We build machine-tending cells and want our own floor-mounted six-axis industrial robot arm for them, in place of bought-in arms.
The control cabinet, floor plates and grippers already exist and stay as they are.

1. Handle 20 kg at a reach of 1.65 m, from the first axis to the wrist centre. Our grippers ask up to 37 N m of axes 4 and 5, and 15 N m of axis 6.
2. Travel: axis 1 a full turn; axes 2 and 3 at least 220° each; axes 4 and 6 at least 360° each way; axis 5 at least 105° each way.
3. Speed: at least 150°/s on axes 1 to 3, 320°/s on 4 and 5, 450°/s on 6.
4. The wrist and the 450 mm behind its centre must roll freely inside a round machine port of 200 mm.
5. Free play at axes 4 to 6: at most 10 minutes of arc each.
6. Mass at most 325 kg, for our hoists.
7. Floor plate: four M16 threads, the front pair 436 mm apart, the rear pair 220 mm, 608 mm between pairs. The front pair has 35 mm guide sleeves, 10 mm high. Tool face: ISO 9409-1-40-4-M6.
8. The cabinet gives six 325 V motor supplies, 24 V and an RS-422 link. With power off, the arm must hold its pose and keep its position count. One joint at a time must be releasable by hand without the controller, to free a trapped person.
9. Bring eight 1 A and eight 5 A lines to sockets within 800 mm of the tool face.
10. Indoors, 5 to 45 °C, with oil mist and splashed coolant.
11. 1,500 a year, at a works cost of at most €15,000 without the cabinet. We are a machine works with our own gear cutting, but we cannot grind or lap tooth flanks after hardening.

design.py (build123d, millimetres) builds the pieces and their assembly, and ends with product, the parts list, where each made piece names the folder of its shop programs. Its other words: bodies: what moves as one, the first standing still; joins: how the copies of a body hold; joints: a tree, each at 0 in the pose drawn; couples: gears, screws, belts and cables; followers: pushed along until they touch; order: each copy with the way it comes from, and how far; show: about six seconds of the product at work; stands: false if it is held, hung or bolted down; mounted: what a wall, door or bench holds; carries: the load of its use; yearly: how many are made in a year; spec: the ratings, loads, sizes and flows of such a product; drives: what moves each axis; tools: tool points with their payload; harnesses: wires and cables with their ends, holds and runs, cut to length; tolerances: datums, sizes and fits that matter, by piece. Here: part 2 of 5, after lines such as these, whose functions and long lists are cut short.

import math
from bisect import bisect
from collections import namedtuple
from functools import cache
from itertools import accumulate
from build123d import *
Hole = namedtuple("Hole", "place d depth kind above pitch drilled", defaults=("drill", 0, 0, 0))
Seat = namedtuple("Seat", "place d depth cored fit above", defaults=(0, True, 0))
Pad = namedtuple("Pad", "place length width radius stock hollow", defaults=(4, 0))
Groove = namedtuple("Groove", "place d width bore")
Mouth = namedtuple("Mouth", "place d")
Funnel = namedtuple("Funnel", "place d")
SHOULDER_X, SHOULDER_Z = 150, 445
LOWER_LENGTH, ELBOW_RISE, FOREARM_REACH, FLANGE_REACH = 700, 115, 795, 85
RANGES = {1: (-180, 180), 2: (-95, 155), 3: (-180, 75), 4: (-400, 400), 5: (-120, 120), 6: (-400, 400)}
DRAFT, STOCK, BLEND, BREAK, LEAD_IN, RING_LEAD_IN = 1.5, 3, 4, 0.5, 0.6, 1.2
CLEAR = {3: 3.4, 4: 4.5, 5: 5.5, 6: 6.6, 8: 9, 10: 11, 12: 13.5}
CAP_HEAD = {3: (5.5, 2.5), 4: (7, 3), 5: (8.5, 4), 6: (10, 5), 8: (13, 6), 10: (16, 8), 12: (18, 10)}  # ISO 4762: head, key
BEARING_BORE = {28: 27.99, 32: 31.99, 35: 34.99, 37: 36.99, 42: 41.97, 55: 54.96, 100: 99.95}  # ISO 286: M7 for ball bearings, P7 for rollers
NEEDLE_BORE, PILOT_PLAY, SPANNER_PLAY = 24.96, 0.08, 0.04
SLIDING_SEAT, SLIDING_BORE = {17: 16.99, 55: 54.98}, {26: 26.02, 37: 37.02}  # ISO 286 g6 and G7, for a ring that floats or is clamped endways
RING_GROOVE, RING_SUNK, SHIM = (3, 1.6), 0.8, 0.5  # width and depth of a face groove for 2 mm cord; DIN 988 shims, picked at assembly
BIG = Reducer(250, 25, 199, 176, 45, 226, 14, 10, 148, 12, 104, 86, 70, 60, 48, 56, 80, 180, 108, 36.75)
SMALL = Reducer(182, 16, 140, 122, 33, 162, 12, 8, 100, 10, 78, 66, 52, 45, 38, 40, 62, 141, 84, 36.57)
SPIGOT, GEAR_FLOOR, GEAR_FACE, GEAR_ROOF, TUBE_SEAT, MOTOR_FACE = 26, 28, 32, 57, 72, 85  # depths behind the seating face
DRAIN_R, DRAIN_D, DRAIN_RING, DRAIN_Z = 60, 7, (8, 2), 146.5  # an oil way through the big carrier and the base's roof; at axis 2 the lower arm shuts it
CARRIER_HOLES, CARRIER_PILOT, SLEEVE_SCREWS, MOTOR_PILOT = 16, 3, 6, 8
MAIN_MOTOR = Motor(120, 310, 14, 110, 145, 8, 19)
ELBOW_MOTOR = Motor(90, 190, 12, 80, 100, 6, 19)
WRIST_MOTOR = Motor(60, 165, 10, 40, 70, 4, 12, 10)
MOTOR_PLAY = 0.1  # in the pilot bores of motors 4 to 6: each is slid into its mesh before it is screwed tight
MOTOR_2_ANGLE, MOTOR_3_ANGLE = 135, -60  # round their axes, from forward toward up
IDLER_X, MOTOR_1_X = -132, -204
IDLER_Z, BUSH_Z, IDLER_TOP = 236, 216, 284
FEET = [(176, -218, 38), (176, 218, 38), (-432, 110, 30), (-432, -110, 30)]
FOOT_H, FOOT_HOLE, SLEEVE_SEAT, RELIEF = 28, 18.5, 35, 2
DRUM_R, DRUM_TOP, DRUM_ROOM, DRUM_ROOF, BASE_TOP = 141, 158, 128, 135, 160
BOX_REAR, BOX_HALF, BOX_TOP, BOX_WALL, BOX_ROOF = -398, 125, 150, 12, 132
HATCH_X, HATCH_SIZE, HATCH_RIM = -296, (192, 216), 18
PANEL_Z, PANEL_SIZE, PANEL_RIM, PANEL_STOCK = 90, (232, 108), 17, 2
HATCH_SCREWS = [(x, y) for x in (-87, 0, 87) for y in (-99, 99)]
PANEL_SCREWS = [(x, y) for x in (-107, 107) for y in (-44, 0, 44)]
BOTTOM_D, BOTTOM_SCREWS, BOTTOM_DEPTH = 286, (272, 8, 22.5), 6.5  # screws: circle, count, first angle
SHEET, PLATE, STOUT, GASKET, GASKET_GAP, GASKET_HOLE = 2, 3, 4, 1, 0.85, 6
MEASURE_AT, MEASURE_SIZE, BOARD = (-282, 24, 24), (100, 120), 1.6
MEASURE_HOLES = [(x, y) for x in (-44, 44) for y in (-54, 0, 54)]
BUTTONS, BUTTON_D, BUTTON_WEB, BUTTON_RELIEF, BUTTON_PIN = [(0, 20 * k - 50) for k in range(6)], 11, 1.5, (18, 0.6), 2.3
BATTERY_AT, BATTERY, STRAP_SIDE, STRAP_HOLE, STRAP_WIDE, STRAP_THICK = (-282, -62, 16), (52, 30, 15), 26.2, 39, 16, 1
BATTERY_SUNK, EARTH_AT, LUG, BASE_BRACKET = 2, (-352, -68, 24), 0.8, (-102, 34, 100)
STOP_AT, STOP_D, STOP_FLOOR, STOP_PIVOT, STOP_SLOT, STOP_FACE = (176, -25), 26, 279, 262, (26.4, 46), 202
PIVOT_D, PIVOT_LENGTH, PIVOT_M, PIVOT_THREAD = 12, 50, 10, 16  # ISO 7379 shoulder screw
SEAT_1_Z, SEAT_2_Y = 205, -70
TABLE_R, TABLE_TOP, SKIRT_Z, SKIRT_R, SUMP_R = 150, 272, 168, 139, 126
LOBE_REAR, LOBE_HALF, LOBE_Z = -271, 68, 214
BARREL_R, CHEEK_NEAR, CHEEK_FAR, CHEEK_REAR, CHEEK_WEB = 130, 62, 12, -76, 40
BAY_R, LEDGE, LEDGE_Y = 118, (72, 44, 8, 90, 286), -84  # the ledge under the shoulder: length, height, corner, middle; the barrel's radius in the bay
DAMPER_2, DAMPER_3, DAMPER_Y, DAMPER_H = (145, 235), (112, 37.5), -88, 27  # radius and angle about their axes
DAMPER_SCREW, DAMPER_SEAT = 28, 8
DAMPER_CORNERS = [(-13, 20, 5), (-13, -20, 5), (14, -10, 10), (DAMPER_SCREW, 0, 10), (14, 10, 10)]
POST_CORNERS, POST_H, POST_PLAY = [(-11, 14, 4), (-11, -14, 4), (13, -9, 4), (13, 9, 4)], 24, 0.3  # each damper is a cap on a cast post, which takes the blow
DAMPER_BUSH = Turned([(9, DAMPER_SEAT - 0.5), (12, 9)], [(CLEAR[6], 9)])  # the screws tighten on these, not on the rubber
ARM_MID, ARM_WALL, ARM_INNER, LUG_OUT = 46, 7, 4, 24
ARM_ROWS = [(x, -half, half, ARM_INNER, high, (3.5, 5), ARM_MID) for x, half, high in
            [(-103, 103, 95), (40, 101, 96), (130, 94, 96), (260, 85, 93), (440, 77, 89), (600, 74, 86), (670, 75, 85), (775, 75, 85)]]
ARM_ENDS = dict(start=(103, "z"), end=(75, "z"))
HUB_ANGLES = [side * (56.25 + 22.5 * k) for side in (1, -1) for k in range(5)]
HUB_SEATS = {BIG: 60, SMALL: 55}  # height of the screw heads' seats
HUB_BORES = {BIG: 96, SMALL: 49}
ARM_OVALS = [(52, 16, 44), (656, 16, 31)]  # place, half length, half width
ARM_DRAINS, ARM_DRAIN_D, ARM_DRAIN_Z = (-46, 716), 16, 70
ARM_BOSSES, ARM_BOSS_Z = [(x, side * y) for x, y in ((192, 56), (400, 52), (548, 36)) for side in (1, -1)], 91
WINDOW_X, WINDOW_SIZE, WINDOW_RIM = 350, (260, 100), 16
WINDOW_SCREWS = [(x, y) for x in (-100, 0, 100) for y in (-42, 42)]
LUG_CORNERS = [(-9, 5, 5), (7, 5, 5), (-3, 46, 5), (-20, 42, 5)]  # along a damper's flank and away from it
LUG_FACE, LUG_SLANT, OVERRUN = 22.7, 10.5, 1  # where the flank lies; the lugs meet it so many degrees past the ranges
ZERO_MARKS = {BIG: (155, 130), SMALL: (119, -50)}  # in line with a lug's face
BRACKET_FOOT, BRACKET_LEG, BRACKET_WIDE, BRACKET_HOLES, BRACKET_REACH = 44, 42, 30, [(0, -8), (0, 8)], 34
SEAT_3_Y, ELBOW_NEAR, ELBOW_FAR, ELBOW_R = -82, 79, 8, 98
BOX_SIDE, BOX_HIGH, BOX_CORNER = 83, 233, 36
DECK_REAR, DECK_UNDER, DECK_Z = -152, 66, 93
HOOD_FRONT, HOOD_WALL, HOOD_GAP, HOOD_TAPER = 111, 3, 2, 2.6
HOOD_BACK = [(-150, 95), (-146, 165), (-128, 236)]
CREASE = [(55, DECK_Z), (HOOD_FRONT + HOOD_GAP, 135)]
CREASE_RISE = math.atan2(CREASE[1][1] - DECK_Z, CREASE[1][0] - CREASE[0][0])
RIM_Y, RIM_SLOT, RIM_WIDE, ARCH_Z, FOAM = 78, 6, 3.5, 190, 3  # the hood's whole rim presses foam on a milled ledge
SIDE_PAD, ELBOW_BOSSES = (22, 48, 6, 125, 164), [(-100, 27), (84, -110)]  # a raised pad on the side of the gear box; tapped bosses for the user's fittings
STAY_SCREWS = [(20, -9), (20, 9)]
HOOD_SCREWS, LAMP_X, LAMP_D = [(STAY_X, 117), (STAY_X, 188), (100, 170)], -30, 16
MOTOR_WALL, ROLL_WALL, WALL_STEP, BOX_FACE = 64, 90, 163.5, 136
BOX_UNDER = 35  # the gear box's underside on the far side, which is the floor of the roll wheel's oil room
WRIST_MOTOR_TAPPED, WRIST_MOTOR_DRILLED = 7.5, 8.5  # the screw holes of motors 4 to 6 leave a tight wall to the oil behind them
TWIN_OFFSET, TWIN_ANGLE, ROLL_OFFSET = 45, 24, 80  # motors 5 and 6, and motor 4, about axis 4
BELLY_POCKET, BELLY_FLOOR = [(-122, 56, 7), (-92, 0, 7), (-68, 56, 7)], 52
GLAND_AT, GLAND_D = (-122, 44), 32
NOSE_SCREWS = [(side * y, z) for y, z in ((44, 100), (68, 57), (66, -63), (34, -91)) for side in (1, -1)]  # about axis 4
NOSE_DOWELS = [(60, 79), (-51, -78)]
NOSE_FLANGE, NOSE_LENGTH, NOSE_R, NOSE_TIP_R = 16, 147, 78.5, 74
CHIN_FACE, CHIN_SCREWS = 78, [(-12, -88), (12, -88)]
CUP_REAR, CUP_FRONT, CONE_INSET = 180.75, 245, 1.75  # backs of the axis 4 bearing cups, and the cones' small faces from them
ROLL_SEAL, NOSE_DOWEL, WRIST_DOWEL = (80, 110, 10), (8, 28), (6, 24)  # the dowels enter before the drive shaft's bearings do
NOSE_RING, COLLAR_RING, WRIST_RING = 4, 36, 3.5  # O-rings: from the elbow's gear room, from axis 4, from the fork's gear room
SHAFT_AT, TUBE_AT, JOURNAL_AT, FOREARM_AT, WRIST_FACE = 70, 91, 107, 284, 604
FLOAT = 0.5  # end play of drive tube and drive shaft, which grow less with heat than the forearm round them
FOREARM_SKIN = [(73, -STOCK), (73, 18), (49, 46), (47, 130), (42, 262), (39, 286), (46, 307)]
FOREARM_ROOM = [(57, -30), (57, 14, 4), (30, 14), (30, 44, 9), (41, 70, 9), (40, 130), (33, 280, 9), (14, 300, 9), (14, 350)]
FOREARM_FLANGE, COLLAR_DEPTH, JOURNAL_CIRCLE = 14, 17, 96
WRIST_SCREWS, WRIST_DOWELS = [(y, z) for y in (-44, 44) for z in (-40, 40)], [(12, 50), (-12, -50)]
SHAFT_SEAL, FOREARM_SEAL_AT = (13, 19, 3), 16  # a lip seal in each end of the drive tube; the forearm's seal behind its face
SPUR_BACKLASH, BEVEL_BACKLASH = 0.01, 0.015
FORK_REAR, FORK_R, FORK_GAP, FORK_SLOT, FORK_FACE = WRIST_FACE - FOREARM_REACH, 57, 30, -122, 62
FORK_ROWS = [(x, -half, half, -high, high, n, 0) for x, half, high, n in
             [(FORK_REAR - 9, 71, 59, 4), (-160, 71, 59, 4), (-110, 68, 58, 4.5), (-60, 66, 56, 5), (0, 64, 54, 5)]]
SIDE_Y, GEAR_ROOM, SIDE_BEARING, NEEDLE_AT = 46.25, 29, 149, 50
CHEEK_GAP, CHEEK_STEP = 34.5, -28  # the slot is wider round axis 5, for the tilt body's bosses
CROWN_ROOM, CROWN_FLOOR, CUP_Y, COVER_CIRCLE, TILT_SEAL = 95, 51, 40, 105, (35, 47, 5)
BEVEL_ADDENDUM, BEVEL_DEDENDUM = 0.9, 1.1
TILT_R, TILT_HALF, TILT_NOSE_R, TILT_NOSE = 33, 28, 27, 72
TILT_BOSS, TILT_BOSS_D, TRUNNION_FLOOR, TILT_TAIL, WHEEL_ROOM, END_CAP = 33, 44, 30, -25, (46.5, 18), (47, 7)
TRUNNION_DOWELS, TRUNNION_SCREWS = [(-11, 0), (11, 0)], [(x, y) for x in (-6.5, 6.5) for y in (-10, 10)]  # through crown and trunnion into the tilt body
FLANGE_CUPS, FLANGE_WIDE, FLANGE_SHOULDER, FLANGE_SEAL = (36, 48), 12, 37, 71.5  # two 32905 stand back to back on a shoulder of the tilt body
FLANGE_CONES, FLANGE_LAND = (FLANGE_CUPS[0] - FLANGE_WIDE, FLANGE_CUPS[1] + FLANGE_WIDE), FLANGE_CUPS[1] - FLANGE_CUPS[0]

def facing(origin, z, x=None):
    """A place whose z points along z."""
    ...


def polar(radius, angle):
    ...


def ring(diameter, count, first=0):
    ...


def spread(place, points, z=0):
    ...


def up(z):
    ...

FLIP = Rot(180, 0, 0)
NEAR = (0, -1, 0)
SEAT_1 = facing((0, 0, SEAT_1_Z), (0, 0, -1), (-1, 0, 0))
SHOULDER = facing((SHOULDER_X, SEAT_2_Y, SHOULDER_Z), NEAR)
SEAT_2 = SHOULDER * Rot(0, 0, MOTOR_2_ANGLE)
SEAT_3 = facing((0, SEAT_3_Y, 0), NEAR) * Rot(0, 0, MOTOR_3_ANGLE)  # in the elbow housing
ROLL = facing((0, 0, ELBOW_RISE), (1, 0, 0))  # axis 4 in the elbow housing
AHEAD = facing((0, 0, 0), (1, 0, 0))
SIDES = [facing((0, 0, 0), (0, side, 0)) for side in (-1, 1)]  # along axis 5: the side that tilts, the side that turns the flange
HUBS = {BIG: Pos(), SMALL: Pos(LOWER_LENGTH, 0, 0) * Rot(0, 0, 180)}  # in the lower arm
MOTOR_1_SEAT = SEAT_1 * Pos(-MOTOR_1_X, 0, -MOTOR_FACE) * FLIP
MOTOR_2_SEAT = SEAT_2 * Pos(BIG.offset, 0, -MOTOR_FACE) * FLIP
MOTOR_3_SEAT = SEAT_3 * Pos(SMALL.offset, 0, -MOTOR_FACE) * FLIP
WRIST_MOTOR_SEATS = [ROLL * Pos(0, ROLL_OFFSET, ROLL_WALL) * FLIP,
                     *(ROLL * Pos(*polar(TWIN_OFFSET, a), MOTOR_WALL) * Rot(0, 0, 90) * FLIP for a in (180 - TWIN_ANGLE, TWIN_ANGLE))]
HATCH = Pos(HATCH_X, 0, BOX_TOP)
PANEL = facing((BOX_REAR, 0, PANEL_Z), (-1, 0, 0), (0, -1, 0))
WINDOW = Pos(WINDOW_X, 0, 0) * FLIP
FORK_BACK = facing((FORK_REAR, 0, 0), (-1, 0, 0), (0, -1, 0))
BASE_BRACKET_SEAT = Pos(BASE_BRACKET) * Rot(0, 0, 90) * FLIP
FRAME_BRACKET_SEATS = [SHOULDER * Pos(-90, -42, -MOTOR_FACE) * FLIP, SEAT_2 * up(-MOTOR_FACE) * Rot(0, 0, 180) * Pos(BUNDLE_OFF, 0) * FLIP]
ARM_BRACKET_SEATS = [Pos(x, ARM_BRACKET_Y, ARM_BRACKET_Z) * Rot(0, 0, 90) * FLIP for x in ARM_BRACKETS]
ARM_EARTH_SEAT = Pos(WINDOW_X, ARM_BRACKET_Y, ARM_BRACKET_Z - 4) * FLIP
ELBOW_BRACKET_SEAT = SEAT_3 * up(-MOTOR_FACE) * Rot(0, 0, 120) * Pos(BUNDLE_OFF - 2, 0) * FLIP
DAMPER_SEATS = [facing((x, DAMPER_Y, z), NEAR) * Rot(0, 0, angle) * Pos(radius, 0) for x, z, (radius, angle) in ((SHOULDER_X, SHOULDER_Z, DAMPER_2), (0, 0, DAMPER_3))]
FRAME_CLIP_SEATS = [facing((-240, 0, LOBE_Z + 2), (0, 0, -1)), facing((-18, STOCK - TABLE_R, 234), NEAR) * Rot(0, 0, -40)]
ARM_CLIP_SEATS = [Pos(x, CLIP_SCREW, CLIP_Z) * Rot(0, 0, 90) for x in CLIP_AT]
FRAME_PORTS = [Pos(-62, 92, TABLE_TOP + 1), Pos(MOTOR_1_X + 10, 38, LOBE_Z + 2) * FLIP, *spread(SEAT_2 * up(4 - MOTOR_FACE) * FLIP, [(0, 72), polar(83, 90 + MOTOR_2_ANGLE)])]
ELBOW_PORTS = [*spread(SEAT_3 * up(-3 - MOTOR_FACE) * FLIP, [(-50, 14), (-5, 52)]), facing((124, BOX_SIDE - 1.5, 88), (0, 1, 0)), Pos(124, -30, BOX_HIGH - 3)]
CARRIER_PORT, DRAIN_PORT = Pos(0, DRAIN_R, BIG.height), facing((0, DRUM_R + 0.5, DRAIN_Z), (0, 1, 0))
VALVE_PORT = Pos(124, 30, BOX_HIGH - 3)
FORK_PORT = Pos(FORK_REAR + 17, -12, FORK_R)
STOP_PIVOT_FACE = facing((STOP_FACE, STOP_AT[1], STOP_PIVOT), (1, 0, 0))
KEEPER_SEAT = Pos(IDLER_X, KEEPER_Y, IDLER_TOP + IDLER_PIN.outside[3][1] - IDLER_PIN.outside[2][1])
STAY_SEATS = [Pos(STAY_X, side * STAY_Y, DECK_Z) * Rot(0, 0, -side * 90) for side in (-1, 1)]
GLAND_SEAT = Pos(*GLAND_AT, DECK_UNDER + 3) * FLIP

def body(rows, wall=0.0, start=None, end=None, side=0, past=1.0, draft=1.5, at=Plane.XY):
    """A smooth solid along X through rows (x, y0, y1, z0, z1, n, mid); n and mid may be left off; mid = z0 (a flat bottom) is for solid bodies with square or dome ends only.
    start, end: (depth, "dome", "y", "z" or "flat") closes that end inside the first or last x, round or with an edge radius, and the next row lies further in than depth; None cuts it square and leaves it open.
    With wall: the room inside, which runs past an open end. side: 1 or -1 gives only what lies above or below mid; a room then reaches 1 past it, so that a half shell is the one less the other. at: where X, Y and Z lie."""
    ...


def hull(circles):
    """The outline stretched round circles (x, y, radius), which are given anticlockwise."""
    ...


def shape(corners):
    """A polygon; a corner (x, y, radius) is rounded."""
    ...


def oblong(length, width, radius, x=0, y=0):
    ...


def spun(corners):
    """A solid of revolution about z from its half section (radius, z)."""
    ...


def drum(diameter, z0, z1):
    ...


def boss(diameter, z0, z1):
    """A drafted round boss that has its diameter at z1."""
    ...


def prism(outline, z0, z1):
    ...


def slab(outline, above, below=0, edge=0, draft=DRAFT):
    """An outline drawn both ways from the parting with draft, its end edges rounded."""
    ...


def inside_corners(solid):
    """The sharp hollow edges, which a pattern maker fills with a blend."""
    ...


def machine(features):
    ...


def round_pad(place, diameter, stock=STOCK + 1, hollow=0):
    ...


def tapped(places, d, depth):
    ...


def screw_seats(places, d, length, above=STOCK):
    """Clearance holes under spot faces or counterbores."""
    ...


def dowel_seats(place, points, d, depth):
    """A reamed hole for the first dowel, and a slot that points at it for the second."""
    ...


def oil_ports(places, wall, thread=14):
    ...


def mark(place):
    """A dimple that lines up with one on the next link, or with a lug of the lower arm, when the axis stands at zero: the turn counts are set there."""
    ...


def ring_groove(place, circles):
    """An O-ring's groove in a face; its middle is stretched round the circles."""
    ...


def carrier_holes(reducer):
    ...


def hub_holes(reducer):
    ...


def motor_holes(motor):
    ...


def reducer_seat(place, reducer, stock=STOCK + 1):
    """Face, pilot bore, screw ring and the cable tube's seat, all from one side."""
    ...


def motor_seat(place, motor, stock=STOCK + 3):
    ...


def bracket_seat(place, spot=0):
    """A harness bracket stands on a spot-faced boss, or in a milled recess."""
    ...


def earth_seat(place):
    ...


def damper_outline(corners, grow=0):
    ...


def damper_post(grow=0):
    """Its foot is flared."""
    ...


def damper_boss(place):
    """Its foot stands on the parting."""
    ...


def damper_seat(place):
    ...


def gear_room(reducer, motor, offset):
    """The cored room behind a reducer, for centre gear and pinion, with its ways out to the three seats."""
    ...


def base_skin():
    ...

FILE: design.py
@cache
def base_room():
    with BuildPart() as room:
        add(spun([(0, -20), (DRUM_ROOM, -20), (DRUM_ROOM, DRUM_ROOF, 12), (BIG.tube / 2 + 4, DRUM_ROOF, 10), (BIG.tube / 2 + 4, 180), (0, 180)]))
        with BuildPart():
            extrude(up(BOX_WALL) * oblong(-BOX_REAR - 58, 2 * (BOX_HALF - BOX_WALL), 12, BOX_REAR / 2 - 11), BOX_ROOF - BOX_WALL)
            fillet(edges().filter_by(Axis.Z, reverse=True), BLEND)
        add(HATCH * prism(oblong(*(v - 2 * HATCH_RIM for v in HATCH_SIZE), 12), -30, 20))
        add(PANEL * prism(oblong(*(v - 2 * PANEL_RIM for v in PANEL_SIZE), 12), -30, 10))
        add(prism(oblong(60, 2 * BOX_HALF + 20, 5, BOX_REAR - 30 - PANEL_STOCK), FOOT_H, BOX_TOP + 10))
        add([boss(14, 0, MEASURE_AT[2] + STOCK).moved(p) for p in spread(Pos(*MEASURE_AT[:2]), MEASURE_HOLES)], mode=Mode.SUBTRACT)
        add([Pos(at) * boss(14, 0, EARTH_AT[2] + STOCK) for at in (EARTH_AT[:2], *ring(*BOTTOM_SCREWS)[3:5])], mode=Mode.SUBTRACT)
        add(slab(oblong(2 * STRAP_HOLE + 18, BATTERY[1] + 14, 6, *BATTERY_AT[:2]), BATTERY_AT[2]), mode=Mode.SUBTRACT)
        add(Pos(BATTERY_AT) * prism(oblong(BATTERY[0] + 2, BATTERY[1] + 0.6, 2), -BATTERY_SUNK, 1))
        add(BASE_BRACKET_SEAT * up(-40) * slab(oblong(24, 34, 6), 40 + STOCK), mode=Mode.SUBTRACT)
    return room.part


def base_cuts():
    feet = [foot[:2] for foot in FEET]
    top, bottom = up(BASE_TOP + CARRIER_PILOT), FLIP * up(-BOTTOM_DEPTH)
    boards = spread(Pos(MEASURE_AT), MEASURE_HOLES)
    return [*(round_pad(FLIP * Pos(x, y), 2 * r - 2) for x, y, r in FEET), round_pad(FLIP, BOTTOM_D + 34, hollow=2 * DRUM_ROOM),
            Seat(FLIP, BOTTOM_D + 1, BOTTOM_DEPTH, 2 * DRUM_ROOM, False), *tapped(spread(bottom, ring(*BOTTOM_SCREWS)), 5, 9),
            *(Hole(p, FOOT_HOLE, FOOT_H + 1) for p in spread(FLIP, feet)), *(Seat(p, SLEEVE_SEAT, 12) for p in spread(FLIP, feet[:2])),
            *screw_seats(spread(up(DRUM_ROOF + 2) * FLIP, carrier_holes(BIG)), BIG.carrier_m, 30), *bracket_seat(BASE_BRACKET_SEAT, 38),
            round_pad(top, BIG.spigot + 4, 14, BIG.tube + 8), Seat(top, BIG.carrier + PILOT_PLAY, CARRIER_PILOT, BIG.tube + 8),
            Pad(HATCH, HATCH_SIZE[0] + 2, HATCH_SIZE[1] + 2, 12, hollow=HATCH_SIZE[0] - 2 * HATCH_RIM - 10), *tapped(spread(HATCH, HATCH_SCREWS), 5, 10),
            *(Hole(p, 34, 0, "flat", 5) for p in spread(up(FOOT_H - 2), feet)), *(Hole(p, 15, 0, "flat", 4) for p in boards), *tapped(boards, 3, 8),
            *tapped(spread(Pos(BATTERY_AT), ring(2 * STRAP_HOLE, 2)), 4, 8),
            *earth_seat(Pos(EARTH_AT)), Pad(PANEL * Pos(0, 10), 2 * BOX_HALF + 30, PANEL_SIZE[1] + 21, 10),
            Hole(Pos(0, DRAIN_R, BASE_TOP), DRAIN_D, BASE_TOP - DRAIN_Z), Hole(DRAIN_PORT, 10, 11, "tap", pitch=1, drilled=DRUM_R - DRAIN_R + 4),
            mark(facing((DRUM_R + 0.4, 0, DRUM_TOP - 14), (1, 0, 0))), *tapped(spread(PANEL, PANEL_SCREWS), 5, 10)]


def make_base():
    with BuildPart() as base:
        add(base_skin())
        add(base_room(), mode=Mode.SUBTRACT)
        machine(base_cuts())
    return base.part


@cache
def frame_table():
    """The turntable over reducer 1, with the lobe for its motor."""
    top = SEAT_1_Z + MOTOR_FACE + STOCK
    with BuildPart() as table:
        add(spun([(0, SKIRT_Z), (SKIRT_R, SKIRT_Z), (TABLE_R, SEAT_1_Z + 3, 20), (TABLE_R, TABLE_TOP, 12), (0, TABLE_TOP + 14)]))
        with Locations(Plane.XZ):
            add(slab(shape([(LOBE_REAR, LOBE_Z, 16), (-96, LOBE_Z, 16), (-96, top, 16), (LOBE_REAR, top, 14)]), LOBE_HALF, LOBE_HALF, 10))
            add(slab(oblong(84, 46, 9, 0, top - 27), 46, 46, 5))
        fillet(inside_corners(table.solid()), BLEND)
    return table.part


@cache
def frame_skin():
    with BuildPart() as skin:
        cheek = hull([(SHOULDER_X, SHOULDER_Z, BARREL_R), *((p.position.X, p.position.Z, 19) for p in spread(MOTOR_2_SEAT, motor_holes(MAIN_MOTOR))[::3]), (CHEEK_REAR + 30, 445, 30), (CHEEK_REAR + 20, 258, 20), (208, 268, 30)])
        add(Plane.XZ * slab(cheek, CHEEK_NEAR, CHEEK_FAR, 10))
        add(frame_table())
        add(SHOULDER * boss(BIG.flange - 2, SEAT_2_Y, STOCK))
        add(MOTOR_2_SEAT * up(-SEAT_2_Y - MOTOR_FACE) * slab(oblong(MAIN_MOTOR.side + 2, MAIN_MOTOR.side + 2, 12), MOTOR_FACE + SEAT_2_Y + STOCK))
        add([p * up(-10) * slab(oblong(34, BRACKET_WIDE + 2, 6, -6), 10 + STOCK) for p in FRAME_BRACKET_SEATS])
        add(FRAME_CLIP_SEATS[1] * up(-16) * slab(oblong(38, 22, 6, -9), 15 + STOCK))
        add(damper_boss(DAMPER_SEATS[0]))
        add(Plane.XZ.offset(CHEEK_WEB) * slab(oblong(*LEDGE), -LEDGE_Y - CHEEK_WEB, edge=4))
    return skin.part


@cache
def frame_bay():  # the open bay behind the cheek, where the harness rises
    with BuildPart() as bay:
        with BuildSketch(Plane.XZ.offset(CHEEK_WEB)) as outline:
            Polygon((-120, 250), (50, 250), (50, 286), (205, 286), (240, 400), (60, 560), (-120, 560), align=None)
            with Locations((SHOULDER_X, SHOULDER_Z)):
                Circle(BAY_R, mode=Mode.SUBTRACT)
            with Locations((MOTOR_2_SEAT.position.X, MOTOR_2_SEAT.position.Z)):
                Rectangle(200, MAIN_MOTOR.side + 16, MOTOR_2_ANGLE, mode=Mode.SUBTRACT)
            fillet([v for v in outline.vertices() if v.X > 150], 8)
        extrude(amount=-CHEEK_WEB - 30)
        add(frame_table(), mode=Mode.SUBTRACT)
    return bay.part


@cache
def frame_rooms():
    with BuildPart() as lower:
        add(SEAT_1 * gear_room(BIG, MAIN_MOTOR, -MOTOR_1_X))
        add(SEAT_1 * spun([(0, -GEAR_ROOF), (SUMP_R, -GEAR_ROOF, 8), (SUMP_R, -GEAR_FLOOR, 8), (0, -GEAR_FLOOR)]))
        add(SEAT_1 * drum(BIG.flange + 8, STOCK, 60))
    return [lower.part, SEAT_2 * gear_room(BIG, MAIN_MOTOR, BIG.offset), frame_bay()]


def frame_cuts():
    idler, bush, stop = Pos(IDLER_X, 0, IDLER_TOP), Pos(IDLER_X, 0, SEAT_1_Z + 2) * FLIP, Pos(*STOP_AT, STOP_FLOOR) * FLIP
    return [*reducer_seat(SEAT_1, BIG), *reducer_seat(SEAT_2, BIG, 28), *motor_seat(MOTOR_1_SEAT, MAIN_MOTOR), *motor_seat(MOTOR_2_SEAT, MAIN_MOTOR),
            Hole(idler, 28, 0, "flat", 12), Hole(idler, 22, IDLER_TOP - SEAT_1_Z - 1, "ream"), Hole(bush, 24, 0, "flat", 42), Funnel(bush, 22),
            Hole(KEEPER_SEAT, 23, 0, "flat", 7), Hole(KEEPER_SEAT, 6, 12, "tap"), Pad(stop, *STOP_SLOT, 13, 43),
            Hole(STOP_PIVOT_FACE, 20, 0, "flat", 42), Hole(STOP_PIVOT_FACE, PIVOT_D + 0.1, PIVOT_LENGTH, "flat"), Hole(STOP_PIVOT_FACE * up(-PIVOT_LENGTH), PIVOT_M, PIVOT_THREAD + 2.5, "tap", drilled=PIVOT_THREAD + 5),
            mark(facing((SKIRT_R + 2.2, 0, SKIRT_Z + 8), (1, 0, 0))), mark(SHOULDER * Pos(*polar(*ZERO_MARKS[BIG]), CHEEK_NEAR + SEAT_2_Y)),
            *damper_seat(DAMPER_SEATS[0]), *(f for p in FRAME_BRACKET_SEATS for f in bracket_seat(p)), *oil_ports(FRAME_PORTS, 26),
            *(f for p in FRAME_CLIP_SEATS for f in clip_seat(p))]


def clip_seat(place):
    return [Pad(place * Pos(-9, 0), 40, 24, 6, 8), Hole(place, 6, 8, "tap", drilled=9.7)]


def make_frame():
    with BuildPart() as frame:
        add(frame_skin())
        add(frame_rooms(), mode=Mode.SUBTRACT)
        machine(frame_cuts())
    return frame.part


def kidney(reducer, width, side):
    """The arc in which five of a hub's screws stand."""
    with BuildSketch() as outline:
        with BuildLine(mode=Mode.PRIVATE):
            arc = CenterArc((0, 0), reducer.carrier_circle / 2, HUB_ANGLES[0] if side > 0 else -HUB_ANGLES[4], HUB_ANGLES[4] - HUB_ANGLES[0])
        SlotArc(arc, width)
    return outline.sketch


@cache
def damper_lugs():
    """Two to a hub. Each stands where a damper's flank comes at one end of the range."""
    ends = {BIG: [DAMPER_2[1] - 90 + end for end in RANGES[2]], SMALL: [DAMPER_3[1] + 90 - end for end in RANGES[3][::-1]]}
    lug = Pos(0, LUG_FACE, ARM_MID) * Rot(0, 0, -LUG_SLANT) * slab(hull(LUG_CORNERS), 8, ARM_MID + LUG_OUT, 2.5, 1.2)
    return [HUBS[r] * Rot(0, 0, end + side * OVERRUN) * Pos(radius, 0) * (lug if side > 0 else lug.mirror(Plane.XZ))
            for r, (radius, _) in ((BIG, DAMPER_2), (SMALL, DAMPER_3)) for end, side in zip(ends[r], (-1, 1))]


@cache
def lower_arm_skin():
    with BuildPart() as skin:
        add(body(ARM_ROWS, **ARM_ENDS))
        add([hub * boss(r.carrier + 16, ARM_MID - 12, -CARRIER_PILOT - STOCK) for r, hub in HUBS.items()])
        add(WINDOW * up(-16) * slab(oblong(*WINDOW_SIZE, 24), 16 + STOCK))
        add([Pos(x, y) * boss(22, 66, ARM_BOSS_Z + STOCK) for x, y in ARM_BOSSES])
        add([p * up(-24) * slab(oblong(40, 24, 10, -9), 24 + STOCK) for p in ARM_CLIP_SEATS])
        add(damper_lugs())
        for r, hub in HUBS.items():
            add([hub * up(110) * FLIP * slab(kidney(r, 2 * r.carrier_m + 7, side), 108 - HUB_SEATS[r], edge=3, draft=2) for side in (1, -1)], mode=Mode.SUBTRACT)
    return skin.part


def lower_arm_ports():
    """The openings through which the core is held: (outline, from, to)."""
    ovals = []
    for x, a, b in ARM_OVALS:
        with BuildSketch() as oval, Locations((x, 0)):
            Ellipse(a, b)
        ovals.append((oval.sketch, ARM_MID + 8, 120))
    bores = [(oblong(HUB_BORES[r], HUB_BORES[r], HUB_BORES[r] / 2, hub.position.X), ARM_MID - 8, -30) for r, hub in HUBS.items()]
    return [*ovals, *bores, (oblong(*(v - 2 * WINDOW_RIM for v in WINDOW_SIZE), 16, WINDOW_X), ARM_MID - 8, -30)]


@cache
def lower_arm_room():
    with BuildPart() as room:
        add(body(ARM_ROWS, ARM_WALL, **ARM_ENDS))
        for r, hub in HUBS.items():
            rim = spun([(r.carrier_circle / 2 - r.carrier_m - 9, -10), (130, -10), (130, 110), (r.carrier_circle / 2 - r.carrier_m - 9, 110)])
            add(hub * (rim - prism(shape([(0, 0), polar(250, -38), polar(250, 38)]), -20, 120) - prism(oblong(150, 24, 6, -75), -20, 120)), mode=Mode.SUBTRACT)
        add(prism(oblong(WINDOW_SIZE[0] + 4, WINDOW_SIZE[1] + 4, 24, WINDOW_X), 0, 16), mode=Mode.SUBTRACT)
        add([*damper_lugs(), *(Pos(x, y) * drum(24, 64, 100) for x, y in ARM_BOSSES)], mode=Mode.SUBTRACT)
        add([p * up(-25) * slab(oblong(18, 29, 7), 25 + STOCK) for p in ARM_BRACKET_SEATS], mode=Mode.SUBTRACT)
        add(ARM_EARTH_SEAT * boss(14, -25, STOCK), mode=Mode.SUBTRACT)
    return room.part


def lower_arm_cuts():
    cuts = []
    for r, hub in HUBS.items():
        face = hub * up(-CARRIER_PILOT) * FLIP
        cuts += [round_pad(face, r.carrier + 20, hollow=HUB_BORES[r]), Seat(face, r.carrier + PILOT_PLAY, CARRIER_PILOT, HUB_BORES[r]),
                 *(Hole(p * FLIP, CLEAR[r.carrier_m], HUB_SEATS[r] + 3) for p in spread(hub, hub_holes(r))),
                 *(Hole(p, CAP_HEAD[r.carrier_m][0] + 2, 0, "flat", 5) for p in spread(hub, hub_holes(r), HUB_SEATS[r]))]
    bosses = spread(up(ARM_BOSS_Z), ARM_BOSSES)
    return [*cuts, Pad(WINDOW, WINDOW_SIZE[0] + 2, WINDOW_SIZE[1] + 2, 24, hollow=50), *tapped(spread(WINDOW, WINDOW_SCREWS), 5, 9),
            *(f for p in ARM_BRACKET_SEATS for f in bracket_seat(p, 31)), *earth_seat(ARM_EARTH_SEAT),
            *(Hole(p, 24, 0, "flat", 4) for p in bosses), *tapped(bosses, 8, 16), *(f for p in ARM_CLIP_SEATS for f in clip_seat(p)),
            *(Hole(Pos(x, 0, high), ARM_DRAIN_D, high - ARM_DRAIN_Z, "flat", 1) for x, high in zip(ARM_DRAINS, (ARM_ROWS[0][4], ARM_ROWS[-1][4])))]


def make_lower_arm():
    with BuildPart() as arm:
        add(lower_arm_skin())
        add(lower_arm_room(), mode=Mode.SUBTRACT)
        add([prism(*port) for port in lower_arm_ports()], mode=Mode.SUBTRACT)
        machine(lower_arm_cuts())
    return arm.part


def box_outline(inset=0):
    """The gear box's section, about axis 4. Its top and bottom are crowned for draft."""
    side, top = BOX_SIDE - BOX_CORNER, BOX_HIGH - ELBOW_RISE - BOX_CORNER
    half = [(34, -90, 16), (BOX_SIDE - 16, -62, 16), (side, top - 1.5, BOX_CORNER)]
    circles = [(0, -61, 46), *half, (0, top - 35, BOX_CORNER + 35), *((-y, z, r) for y, z, r in half[::-1])]
    return hull([(y, z, r - inset) for y, z, r in circles])


@cache
def elbow_skin():
    inset, front = HOOD_WALL + 1, BOX_FACE + STOCK + 2
    wall, roll_wall = MOTOR_WALL - STOCK - 1, ROLL_WALL - STOCK - 1
    with BuildPart() as skin:
        lobe = polar(SMALL.offset, MOTOR_3_ANGLE)
        belly = hull([(*lobe, 61), (108, 22, 22), (108, 66, 22), (DECK_REAR + 16, 76, 13), (0, 0, ELBOW_R)][:4] + [(-40, -8, 72)])
        add(Plane.XZ * slab(belly, ELBOW_NEAR, ELBOW_FAR, 8))
        deck = shape([(DECK_REAR, DECK_UNDER, 10), (126, DECK_UNDER, 10), (126, 151, 8), (CREASE[0][0] - 3, DECK_Z + 4, 20), (DECK_REAR, DECK_Z + 4, 8)])
        add(Plane.XZ * slab(deck, BOX_SIDE - 0.5, BOX_SIDE - 0.5, 5, 1.2))
        steps = shape([(wall, BOX_UNDER, 6), (120, BOX_UNDER, 6), (120, 260, 6), (roll_wall, 260, 6), (roll_wall, WALL_STEP, 1), (wall, WALL_STEP, 3)])
        add(Plane.XZ * slab(steps, 90, 90, draft=1.2) & ROLL * prism(box_outline(inset), 0, 200))
        add(Plane.XZ * slab(oblong(front - HOOD_FRONT + 1, 300, 4, (front + HOOD_FRONT - 1) / 2, ELBOW_RISE), 90, 90, draft=1.2) & ROLL * prism(box_outline(), 0, 200))
        add(SEAT_3 * boss(SMALL.flange - 2, SEAT_3_Y, STOCK))
        add(SEAT_3 * boss(SMALL.flange + 2, SEAT_3_Y, SEAT_3_Y - ELBOW_FAR + 1))
        add(damper_boss(DAMPER_SEATS[1]))
        add([p * boss(12, -8, 2) for p in hood_bosses()])
        add(Plane.XZ * slab(oblong(*SIDE_PAD), BOX_SIDE + 3, edge=2, draft=1.2))
        add([Plane.XZ * slab(oblong(26, 26, 13, *at), ELBOW_NEAR + 2, ELBOW_FAR - 1, 2) for at in ELBOW_BOSSES])
    return skin.part


def roll_room_outline(grow=0):
    """The room for the roll wheel and its pinion, about axis 4."""
    return [(0, 0, 73 + grow), (0, ROLL_OFFSET, 22 + grow)]


@cache
def elbow_rooms():
    with BuildPart() as box:
        twins = [(*polar(TWIN_OFFSET, a), 22) for a in (TWIN_ANGLE, 180 - TWIN_ANGLE)]
        add(prism(hull([(0, 0, 39), *twins]), SHAFT_AT + 7, 110))
        add(prism(hull(roll_room_outline()), JOURNAL_AT - 2, 170))
    pocket = Plane.XZ * prism(hull(BELLY_POCKET), -ELBOW_FAR - 20, BELLY_FLOOR)
    return [ROLL * box.part, SEAT_3 * gear_room(SMALL, ELBOW_MOTOR, SMALL.offset), pocket]


def elbow_cuts():
    face, twin_z, pilot = ROLL * up(BOX_FACE), polar(TWIN_OFFSET, TWIN_ANGLE)[1], WRIST_MOTOR.pilot + MOTOR_PLAY
    return [*reducer_seat(SEAT_3, SMALL, 16), *damper_seat(DAMPER_SEATS[1]), *motor_seat(MOTOR_3_SEAT, ELBOW_MOTOR), *bracket_seat(ELBOW_BRACKET_SEAT),
            Pad(face * Pos(0, 6), 2 * BOX_SIDE + 6, 234, 10, STOCK + 3), *(Hole(p, 8, 18, "tap", drilled=20) for p in spread(face, NOSE_SCREWS)), *(Hole(p, 8, 12, "ream") for p in spread(face, NOSE_DOWELS)),
            Seat(ROLL * up(SHAFT_AT + 7), SLIDING_BORE[26], 7), Hole(ROLL * up(SHAFT_AT), 20, 1, "flat"),
            *(f for p in WRIST_MOTOR_SEATS for f in (Seat(p * FLIP * up(13), pilot, 19, above=3), Mouth(p, pilot))),
            Pad(ROLL * Pos(0, twin_z, MOTOR_WALL) * FLIP, 230, 63, 31, 6), Pad(WRIST_MOTOR_SEATS[0], 74, 62, 6, 6),
            *(Hole(p, WRIST_MOTOR.screw, WRIST_MOTOR_TAPPED, "tap", drilled=WRIST_MOTOR_DRILLED) for seat in WRIST_MOTOR_SEATS for p in spread(seat, motor_holes(WRIST_MOTOR))),
            Pad(Pos((DECK_REAR + CREASE[0][0]) / 2 - 8, 0, DECK_Z), CREASE[0][0] - DECK_REAR + 16, 2 * BOX_SIDE + 24, 10, 8),
            *(f for p in STAY_SEATS for f in tapped(spread(p, STAY_SCREWS), 5, 11)),
            Hole(GLAND_SEAT, 44, 0, "flat", 5), Hole(GLAND_SEAT, GLAND_D, 14, "tap", pitch=1.5, drilled=28),
            *(Hole(p, 14, 0, "flat", STOCK) for p in hood_bosses()), *tapped(hood_bosses(), 4, 10), *tapped(spread(SIDES[0], ELBOW_BOSSES, ELBOW_NEAR + 2), 8, 14),
            mark(SIDES[0] * Pos(*polar(*ZERO_MARKS[SMALL]), ELBOW_NEAR)),
            *oil_ports(ELBOW_PORTS[:2], 33), *oil_ports(ELBOW_PORTS[2:3], 24, 21), *oil_ports([ELBOW_PORTS[3], VALVE_PORT], 48)]


def hood_rim(gap, top):
    """Corners (x, z) of the line that runs at a gap from the deck, the crease and the gear box's flange."""
    (x0, z0), (x1, z1) = CREASE
    return [(x0 - gap * math.tan(CREASE_RISE / 2), z0 + gap), (x1 - gap, z1 + gap * math.tan(math.pi / 4 - CREASE_RISE / 2)), (x1 - gap, top)]


def rim_slot():
    return hood_rim(RIM_SLOT / 2, ARCH_Z + 2)


def arch(inset, low):
    """Corners of the hood's front edge about axis 4, from one side over the top to the other."""
    side, top = BOX_SIDE - inset, BOX_HIGH - ELBOW_RISE - inset
    return [(side, low - ELBOW_RISE), (side, top, BOX_CORNER - inset), (-side, top, BOX_CORNER - inset), (-side, low - ELBOW_RISE)]


def rim_ledge():
    """What is milled away for the hood's seals."""
    path = rim_slot()
    slots = [Plane.XZ * prism(hull([(*a, RIM_SLOT / 2), (*b, RIM_SLOT / 2)]), side * RIM_Y, side * (BOX_SIDE + 2)) for a, b in zip(path, path[1:]) for side in (-1, 1)]
    return [*slots, ROLL * prism(shape(arch(-5, ARCH_Z) + arch(RIM_WIDE, ARCH_Z)[::-1]), CREASE[1][0] - RIM_SLOT, CREASE[1][0])]


def make_elbow_housing():
    with BuildPart() as housing:
        add(elbow_skin())
        add(elbow_rooms(), mode=Mode.SUBTRACT)
        machine(elbow_cuts())
        add(rim_ledge(), mode=Mode.SUBTRACT)
    return housing.part


@cache
def nose_skin():
    with BuildPart() as skin:
        add(up(-STOCK) * slab(box_outline(), NOSE_FLANGE + STOCK, edge=3))
        add(spun([(0, 0), (NOSE_R + 0.4, 0), (NOSE_TIP_R, NOSE_LENGTH + STOCK, 5), (0, NOSE_LENGTH + STOCK)]))
        add(slab(oblong(46, 44, 8, 0, CHIN_SCREWS[0][1] + 10), CHIN_FACE + STOCK))
        fillet(inside_corners(skin.solid()), BLEND)
    return skin.part


def nose_room():
    rear, front = CUP_REAR - BOX_FACE, CUP_FRONT - BOX_FACE
    return spun([(0, -20), (47, -20), (47, rear - 3), (44, rear - 3), (44, front + 3), (47, front + 3), (47, 170), (0, 170)])


def nose_cuts():
    tip, chin, sunk = up(NOSE_LENGTH), up(CHIN_FACE), ROLL_SEAL[2] + 1
    return [Pad(FLIP * Pos(0, -6), 2 * BOX_SIDE + 6, 234, 10), Seat(FLIP, BEARING_BORE[100], CUP_REAR - BOX_FACE, 88), *dowel_seats(FLIP, [(y, -z) for y, z in NOSE_DOWELS[::-1]], NOSE_DOWEL[0], NOSE_FLANGE + 1),
            round_pad(tip, 2 * NOSE_TIP_R + 4, hollow=90), Seat(tip, ROLL_SEAL[1], sunk, 88), Seat(tip * up(-sunk), BEARING_BORE[100], NOSE_LENGTH - sunk + BOX_FACE - CUP_FRONT, 88),
            *(f for p in spread(Pos(), NOSE_SCREWS) for f in (Hole(p * FLIP, CLEAR[8], NOSE_FLANGE + 1), Hole(p * up(NOSE_FLANGE - 2), 15, 0, "flat", STOCK + BLEND))),
            Pad(chin * Pos(0, CHIN_SCREWS[0][1] - 4), 66, 26, 10), *tapped(spread(chin, CHIN_SCREWS), 6, 14), mark(facing((0, -NOSE_TIP_R - 0.4, NOSE_LENGTH - 8), NEAR))]


def make_tube_housing():
    with BuildPart() as nose:
        add(nose_skin())
        add(nose_room(), mode=Mode.SUBTRACT)
        machine(nose_cuts())
        add(ring_groove(Rot(0, 180, 0), roll_room_outline(NOSE_RING)), mode=Mode.SUBTRACT)
    return nose.part


def wrist_outline():
    half, high = FORK_ROWS[0][2], FORK_ROWS[0][4]
    side = [(half - 37, 36 - high, 36), (half - 44, 0, 44), (half - 37, high - 36, 36)]
    return hull([*side, *((-y, -z, r) for y, z, r in side)])


@cache
def forearm_skin():
    length = WRIST_FACE - FOREARM_AT
    with BuildPart() as skin:
        rear, collar, *tube, neck = FOREARM_SKIN
        add(spun([(0, -STOCK - 2), rear, (*collar, 8), *((r, z, 25) for r, z in tube), neck, (0, neck[1])]))
        ridge = shape([(-70, length - FOREARM_FLANGE + 1), (0, length - FOREARM_FLANGE - 2), (70, length - FOREARM_FLANGE + 1), (70, length + 2), (0, length + 4), (-70, length + 2)])
        add(prism(wrist_outline(), length - 30, length + 10) & Plane.YZ * prism(ridge, -90, 90))
    return skin.part


def forearm_room():
    return spun([(0, FOREARM_ROOM[0][1]), *FOREARM_ROOM, (0, FOREARM_ROOM[-1][1])])


def forearm_cuts():
    face = up(WRIST_FACE - FOREARM_AT)
    heads = spread(face * up(2 - FOREARM_FLANGE) * FLIP, WRIST_SCREWS)
    return [round_pad(FLIP, 150, STOCK + 3, 108), Seat(FLIP, 120 + PILOT_PLAY, COLLAR_DEPTH, 60), *tapped(spread(up(COLLAR_DEPTH) * FLIP, ring(JOURNAL_CIRCLE, 8, 22.5)), 8, 15),
            Pad(face, 148, 124, 10, STOCK + 2), Seat(face, BEARING_BORE[37], 7, 28), Seat(face * up(-7), 35, FOREARM_SEAL_AT - 7, above=1), Hole(face * up(-FOREARM_SEAL_AT), 32, 7, "flat"),
            *(Hole(p, 26, 9, "flat") for p in spread(face, ring(2 * SIDE_Y, 2))),
            *(Hole(p, 6, 8, "ream") for p in spread(face, WRIST_DOWELS)), *(Hole(p, CLEAR[8], FOREARM_FLANGE + 2) for p in spread(face, WRIST_SCREWS)),
            *(Pad(facing((y, math.copysign(32, z), heads[0].position.Z - 6), (0, math.copysign(1, z), 0)) * Pos(math.copysign(7, y), 0), 42, 12, 5, 30) for y, z in WRIST_SCREWS),
            mark(facing((0, -FOREARM_SKIN[0][0], 7), NEAR))]


def make_forearm():
    with BuildPart() as forearm:
        add(forearm_skin())
        add(forearm_room(), mode=Mode.SUBTRACT)
        machine(forearm_cuts())
        add(up(COLLAR_DEPTH) * make_washer(2 * COLLAR_RING - RING_GROOVE[0], 2 * COLLAR_RING + RING_GROOVE[0], RING_GROOVE[1]), mode=Mode.SUBTRACT)
    return forearm.part


def lying_drum(radius, half):
    """A drum along y whose ends are drafted from the parting at z = 0."""
    return Plane.XZ * drum(2 * radius, -half - 1, half + 1) & slab(oblong(3 * radius, 2 * half, 6), radius + 2, radius + 2)


@cache
def fork_skin():
    with BuildPart() as skin:
        add(body(FORK_ROWS))
        add(lying_drum(FORK_R, FORK_FACE + STOCK + 2))
        add(Plane.XZ * prism(shape([(FORK_REAR - 2, -70), (FORK_REAR - 4, 0), (FORK_REAR - 2, 70), (FORK_REAR - 30, 70), (FORK_REAR - 30, -70)]), -90, 90), mode=Mode.SUBTRACT)
    return skin.part


def fork_slot():
    return prism(oblong(-2 * FORK_SLOT, 2 * FORK_GAP, 22) + oblong(-FORK_SLOT - CHEEK_STEP, 2 * CHEEK_GAP, 4, (CHEEK_STEP - FORK_SLOT) / 2), -80, 80)


def fork_core():
    """Cores the middle of the gear room."""
    return FORK_BACK * spun([(0, STOCK - GEAR_ROOM), (34, STOCK - GEAR_ROOM, 5), (34, 45), (0, 45)])


def gear_room_outline(grow=0):
    """The room for the spur gears in the fork's back; the O-ring runs round it."""
    return [(SIDE_Y, 0, 17 + grow), (0, 0, 37 + grow), (-SIDE_Y, 0, 17 + grow), (0, 0, 37 + grow)]

def fork_cuts():
    floor = FORK_BACK * up(-GEAR_ROOM)
    deep, needle = -FORK_REAR - GEAR_ROOM, NEEDLE_AT + 16
    cuts = [Pad(FORK_BACK, 148, 124, 10, STOCK + 2), *tapped(spread(FORK_BACK, WRIST_SCREWS), 8, 20),
            *dowel_seats(FORK_BACK, [(-y, z) for y, z in WRIST_DOWELS], WRIST_DOWEL[0], WRIST_DOWEL[1] - 7), Seat(floor, SLIDING_BORE[26], 8 + FLOAT),
            Hole(floor * up(-8 - FLOAT), 20, 1, "flat")]
    for p in spread(floor, ring(2 * SIDE_Y, 2)):
        cuts += [Seat(p, BEARING_BORE[32], deep - SIDE_BEARING), Hole(p * up(SIDE_BEARING - deep), 25.5, SIDE_BEARING - needle, "flat"),
                 Hole(p * up(needle - deep), NEEDLE_BORE, needle - 36, "ream", 1), Groove(p * up(SIDE_BEARING + 10.3 - deep), 33.7, 1.3, 32)]
    for side in SIDES:
        face = side * up(FORK_FACE)
        cuts += [round_pad(face, 2 * FORK_R + 2, STOCK + 4), Seat(face, CROWN_ROOM, FORK_FACE - CROWN_FLOOR, fit=False), Seat(side * up(CROWN_FLOOR), BEARING_BORE[55], CROWN_FLOOR - CUP_Y),
                 Seat(side * up(CUP_Y), TILT_SEAL[1], CUP_Y - CHEEK_GAP + 2), *tapped(spread(face, ring(COVER_CIRCLE, 6, 30)), 3, 8)]
    return [*cuts, *oil_ports([FORK_PORT], 27), mark(facing((FORK_R, -CHEEK_GAP - 5, 0), (1, 0, 0)))]


def make_wrist_fork():
    with BuildPart() as fork:
        add(fork_skin())
        add(fork_slot(), mode=Mode.SUBTRACT)
        add(FORK_BACK * prism(hull(gear_room_outline()), -GEAR_ROOM, 1), mode=Mode.SUBTRACT)
        add(ring_groove(FORK_BACK, gear_room_outline(WRIST_RING)), mode=Mode.SUBTRACT)
        machine(fork_cuts())
    return fork.part


@cache
def tilt_skin():
    with BuildPart() as skin:
        add(lying_drum(TILT_R, TILT_HALF + STOCK))
        add(AHEAD * drum(2 * TILT_NOSE_R, -TILT_NOSE, 2 * TILT_NOSE) & slab(oblong(TILT_NOSE + TILT_R + 2 * STOCK, 3 * TILT_NOSE_R, 6, (TILT_NOSE - TILT_R) / 2), TILT_R, TILT_R))
        fillet(inside_corners(skin.solid()), 2.5)
        add(slab(shape([(TILT_TAIL - STOCK, TILT_HALF), (TILT_TAIL - STOCK, -TILT_HALF), (2 * TILT_NOSE, -TILT_HALF), (2 * TILT_NOSE, TILT_HALF)]), 2 * TILT_R, 2 * TILT_R), mode=Mode.INTERSECT)
        add(lying_drum(TILT_BOSS_D / 2, TILT_BOSS + STOCK))
    return skin.part


def tilt_cuts():
    nose, tail, (near, far) = AHEAD * up(TILT_NOSE), AHEAD * up(TILT_TAIL) * FLIP, (side * up(TRUNNION_FLOOR) for side in SIDES)
    room, wall = WHEEL_ROOM
    return [*(f for side in SIDES for f in (round_pad(side * up(TILT_BOSS), TILT_BOSS_D + 4), Seat(side * up(TILT_BOSS), 35, TILT_BOSS - TRUNNION_FLOOR))),
            *tapped(spread(near, TRUNNION_SCREWS), 6, 13), *(Hole(p, 8, 8, "ream") for p in spread(near, TRUNNION_DOWELS)), Hole(far, 33, 8.5, "tap", pitch=1, drilled=17),
            round_pad(tail, 2 * TILT_R + 10), Seat(tail, *END_CAP), Hole(tail, room, wall - TILT_TAIL, "flat"), Seat(AHEAD * up(wall) * FLIP, BEARING_BORE[42], FLANGE_CUPS[0] - wall),
            round_pad(nose, 2 * TILT_NOSE_R + 4), Seat(nose, BEARING_BORE[42], TILT_NOSE - FLANGE_CUPS[1]), Seat(AHEAD * up(FLANGE_CUPS[1]), FLANGE_SHOULDER, FLANGE_LAND + 1, above=1),
            mark(facing((TILT_NOSE - 14, -TILT_NOSE_R, 0), NEAR))]


def make_tilt_body():
    with BuildPart() as tilt:
        add(tilt_skin())
        machine(tilt_cuts())
    return tilt.part


# ================================================================ mouldings
def hood_body(inset, front=HOOD_FRONT):
    """The hood's outside, or with inset its inside, as a solid that reaches below the deck."""
    def across(x):
        slim = inset + HOOD_TAPER * (HOOD_FRONT - x) / (HOOD_FRONT - HOOD_BACK[0][0])
        side, top = BOX_SIDE - slim, BOX_HIGH - slim
        return Plane.YZ.offset(x) * shape([(-side, 40), (side, 40), (side, top, BOX_CORNER - inset), (-side, top, BOX_CORNER - inset)])

    arc = Edge.make_three_point_arc(*[(x, 0, z) for x, z in HOOD_BACK])
    with BuildPart() as solid:
        loft([across(-170), across(front)], ruled=True)
        add(facing(arc.arc_center, NEAR) * drum(2 * (arc.radius - inset), -100, 100), mode=Mode.INTERSECT)
        back = solid.faces().sort_by(Axis.X)[0]
        fillet(back.edges().sort_by(Axis.Z)[1:], 14 - inset)
    return solid.part


def hood_reach():
    """All that lies over the deck and its rising crease."""
    return Plane.XZ * prism(shape([(-200, DECK_Z + HOOD_GAP), *hood_rim(HOOD_GAP, 300), (-200, 300)]), -120, 120)


def hood_side(x):
    return BOX_SIDE - HOOD_TAPER * (HOOD_FRONT - x) / (HOOD_FRONT - HOOD_BACK[0][0])


def hood_screw_seats():
    return [facing((x, side * (hood_side(x) - 0.3), z), (0, side, 0)) for side in (-1, 1) for x, z in HOOD_SCREWS]


def hood_bosses():
    """Where the hood's front screws draw it against the elbow housing."""
    return [p * up(0.25 - HOOD_WALL) for p in hood_screw_seats()[2::3]]


def lamp_seat():
    return Pos(LAMP_X, 0, BOX_HIGH - BOX_SIDE + hood_side(LAMP_X)) * Rot(0, -math.degrees(math.atan(hood_side(1) - hood_side(0))), 0)


def hood_cuts():
    return [*(f for p in hood_screw_seats() for f in (Hole(p, 12, 0, "flat", 1), Hole(p, 5, 4))), Hole(lamp_seat(), LAMP_D, 4, above=1)]


def make_hood():
    with BuildPart() as hood:
        add(hood_body(0))
        add(hood_body(HOOD_WALL, HOOD_FRONT + 5), mode=Mode.SUBTRACT)
        add(hood_reach(), mode=Mode.INTERSECT)
        machine(hood_cuts())
    return hood.part


def make_damper():
    with BuildPart() as damper:
        add(slab(damper_outline(DAMPER_CORNERS), DAMPER_H, edge=2))
        add(damper_post(POST_PLAY), mode=Mode.SUBTRACT)
        add(Pos(DAMPER_SCREW, 0) * spun([(0, 0), (4.3, 0), (4.45, DAMPER_SEAT), (6.2, DAMPER_SEAT), (6.6, DAMPER_H), (0, DAMPER_H)]), mode=Mode.SUBTRACT)
    return damper.part


def make_damper_bush():
    return shaft(DAMPER_BUSH)


def make_button_pad():  # six sealed keys over the brake release switches, each in a thin ring that gives
    relief, deep = BUTTON_RELIEF
    with BuildPart() as pad:
        extrude(oblong(24, 124, 4), -BUTTON_WEB)
        with Locations(*BUTTONS):
            add(spun([(0, -deep), (relief / 2 - 0.2, -deep), (relief / 2, 0), (0, 0)]), mode=Mode.SUBTRACT)
            add(spun([(0, -BUTTON_PIN), (2.4, -BUTTON_PIN), (2.6, -1), (BUTTON_D / 2 - 0.4, -1), (BUTTON_D / 2 - 0.6, PLATE, 1), (0, PLATE)]))
    return pad.part


# ================================================================ turned pieces and gears
def contour(steps, start, way, grooves=(), sharp=()):
    """Corners (radius, z) along an outside (way 1) or an inside (way -1), square edges broken."""
    corners, z = [], start
    for step in steps:
        corners += [(step[0] / 2, z), (step[-2] / 2, step[-1])]
        z = step[-1]
    for d, z0, z1 in grooves:
        before, after = [c for c in corners if c[1] < z0], [c for c in corners if c[1] > z1]
        left, right = next((c[0] for c in corners if c[1] == z0), before[-1][0]), next((c[0] for c in corners[::-1] if c[1] == z1), after[0][0])
        corners = [*before, (left, z0), (d / 2, z0), (d / 2, z1), (right, z1), *after]
    corners = [c for k, c in enumerate(corners) if k == 0 or c != corners[k - 1]]
    sharp = [*sharp, *(z for _, *ends in grooves for z in ends)]
    path, broken = [(corners[0][0] - 9 * way, start), *corners, (corners[-1][0] - 9 * way, z)], []
    for (r0, z0), (r, z), (r1, z1) in zip(path, path[1:], path[2:]):
        if z not in sharp and z0 == z and r1 == r and (r - r0) * way > 0:
            edge = min(BREAK, abs(r - r0), (z1 - z) / 3)
            broken += [(r - way * edge, z), (r, z + edge)]
        elif z not in sharp and z1 == z and r0 == r and (r - r1) * way > 0:
            edge = min(BREAK, abs(r - r1), (z - z0) / 3)
            broken += [(r, z - edge), (r - way * edge, z)]
        else:
            broken.append((r, z))
    return [c for k, c in enumerate(broken) if k == 0 or math.dist(c, broken[k - 1]) > 1e-6]


def turned(sizes):
    outside = contour(sizes.outside, sizes.start, 1, sizes.grooves)
    inside = contour(sizes.inside, sizes.start, -1) if sizes.inside else []
    if not inside or inside[-1][1] < outside[-1][1]:
        floor = inside[-1][1] if inside else sizes.start
        inside = [*inside[:-2], *((r, floor) for r, _ in inside[-2:-1]), (0, floor), (0, outside[-1][1])]
    return spun(outside + inside[::-1])


def half_tooth(radius, pitch_radius, thickness):
    """Half a 20 degree involute tooth's angle at a radius, in radians."""
    involute = lambda a: math.tan(a) - a
    pressure = math.radians(20)
    return thickness / 2 / pitch_radius + involute(pressure) - involute(math.acos(min(1, pitch_radius * math.cos(pressure) / radius)))


def spur_gaps(teeth):
    """What the hob takes away. A tooth stands on +x."""
    m, pitch = teeth.module, teeth.module * teeth.teeth / 2
    root, tip = pitch - 1.25 * m, pitch + 1.1 * m
    foot = max(root, pitch * math.cos(math.radians(20)))
    on = lambda radius, k, side: polar(radius, 360 * k / teeth.teeth + side * math.degrees(half_tooth(radius, pitch, math.pi * m / 2 - teeth.backlash)))
    edges = []
    for k in range(teeth.teeth):
        for side in (-1, 1):
            edges.append(Edge.make_three_point_arc(on(foot, k, side), on((foot + tip) / 2, k, side), on(tip, k, side)))
            if foot > root:
                edges.append(Edge.make_line(on(root, k, side), on(foot, k, side)))
        edges += [Edge.make_line(on(tip, k, -1), on(tip, k, 1)), Edge.make_line(on(root, k, 1), on(root, k + 1, -1))]
    return prism(Face(Wire.make_circle(tip + 1), [Wire(edges)]), teeth.start, teeth.start + teeth.width)


def bevel_flank(gear, count=3):
    """Points from root to tip on the side of a tooth gap that lies on +x, at the heel. Lines from the apex through them rule the flank."""
    m, cone, slant = gear.module, math.atan2(gear.teeth, gear.mate), gear.module * math.hypot(gear.teeth, gear.mate) / 2
    pitch = slant * math.tan(cone)
    thickness = m * (math.pi / 2 + 2 * gear.shift * math.tan(math.radians(20))) - BEVEL_BACKLASH
    root, tip = -m * (BEVEL_DEDENDUM - gear.shift), m * (BEVEL_ADDENDUM + gear.shift) + 0.15
    foot = max(root + 0.3, pitch * (math.cos(math.radians(20)) - 1))
    points = []
    for high in [root, *(foot + (tip - foot) * k / (count - 1) for k in range(count))]:
        angle = math.pi / gear.teeth - half_tooth(pitch + high, pitch, thickness) / math.cos(cone)
        point = Vector(*polar((pitch + high) * math.cos(cone), math.degrees(angle)), slant * math.cos(cone) - high * math.sin(cone))
        points.append(point * (slant / point.dot(Vector(math.sin(cone), 0, math.cos(cone)))))
    return points


def bevel_gaps(gear, toe, heel):
    """The tooth gaps between two fractions of the cone distance. A tooth stands on +x."""
    def across(scale):
        right = [p * scale for p in bevel_flank(gear)]
        left = [Vector(p.X, -p.Y, p.Z) for p in right]
        ridge = (right[3] + left[3]) * 0.7 - (right[0] + left[0]) * 0.2
        lines = [(right[0], right[1]), (left[0], left[1]), (right[0], left[0]), (right[3], ridge), (left[3], ridge)]
        return Wire([*(Edge.make_line(*ends) for ends in lines), Edge.make_three_point_arc(*right[1:]), Edge.make_three_point_arc(*left[1:])])

    gap = Solid.make_loft([across(toe), across(heel)], ruled=True)
    return [Rot(0, 0, 360 * (k + 0.5) / gear.teeth) * gap for k in range(gear.teeth)]


def hex_flats(across_flats, z0, z1):
    """What is milled off a shaft to leave a hexagon."""
    return prism(hexagon(2 * across_flats) - hexagon(across_flats - SPANNER_PLAY), z0, z1)
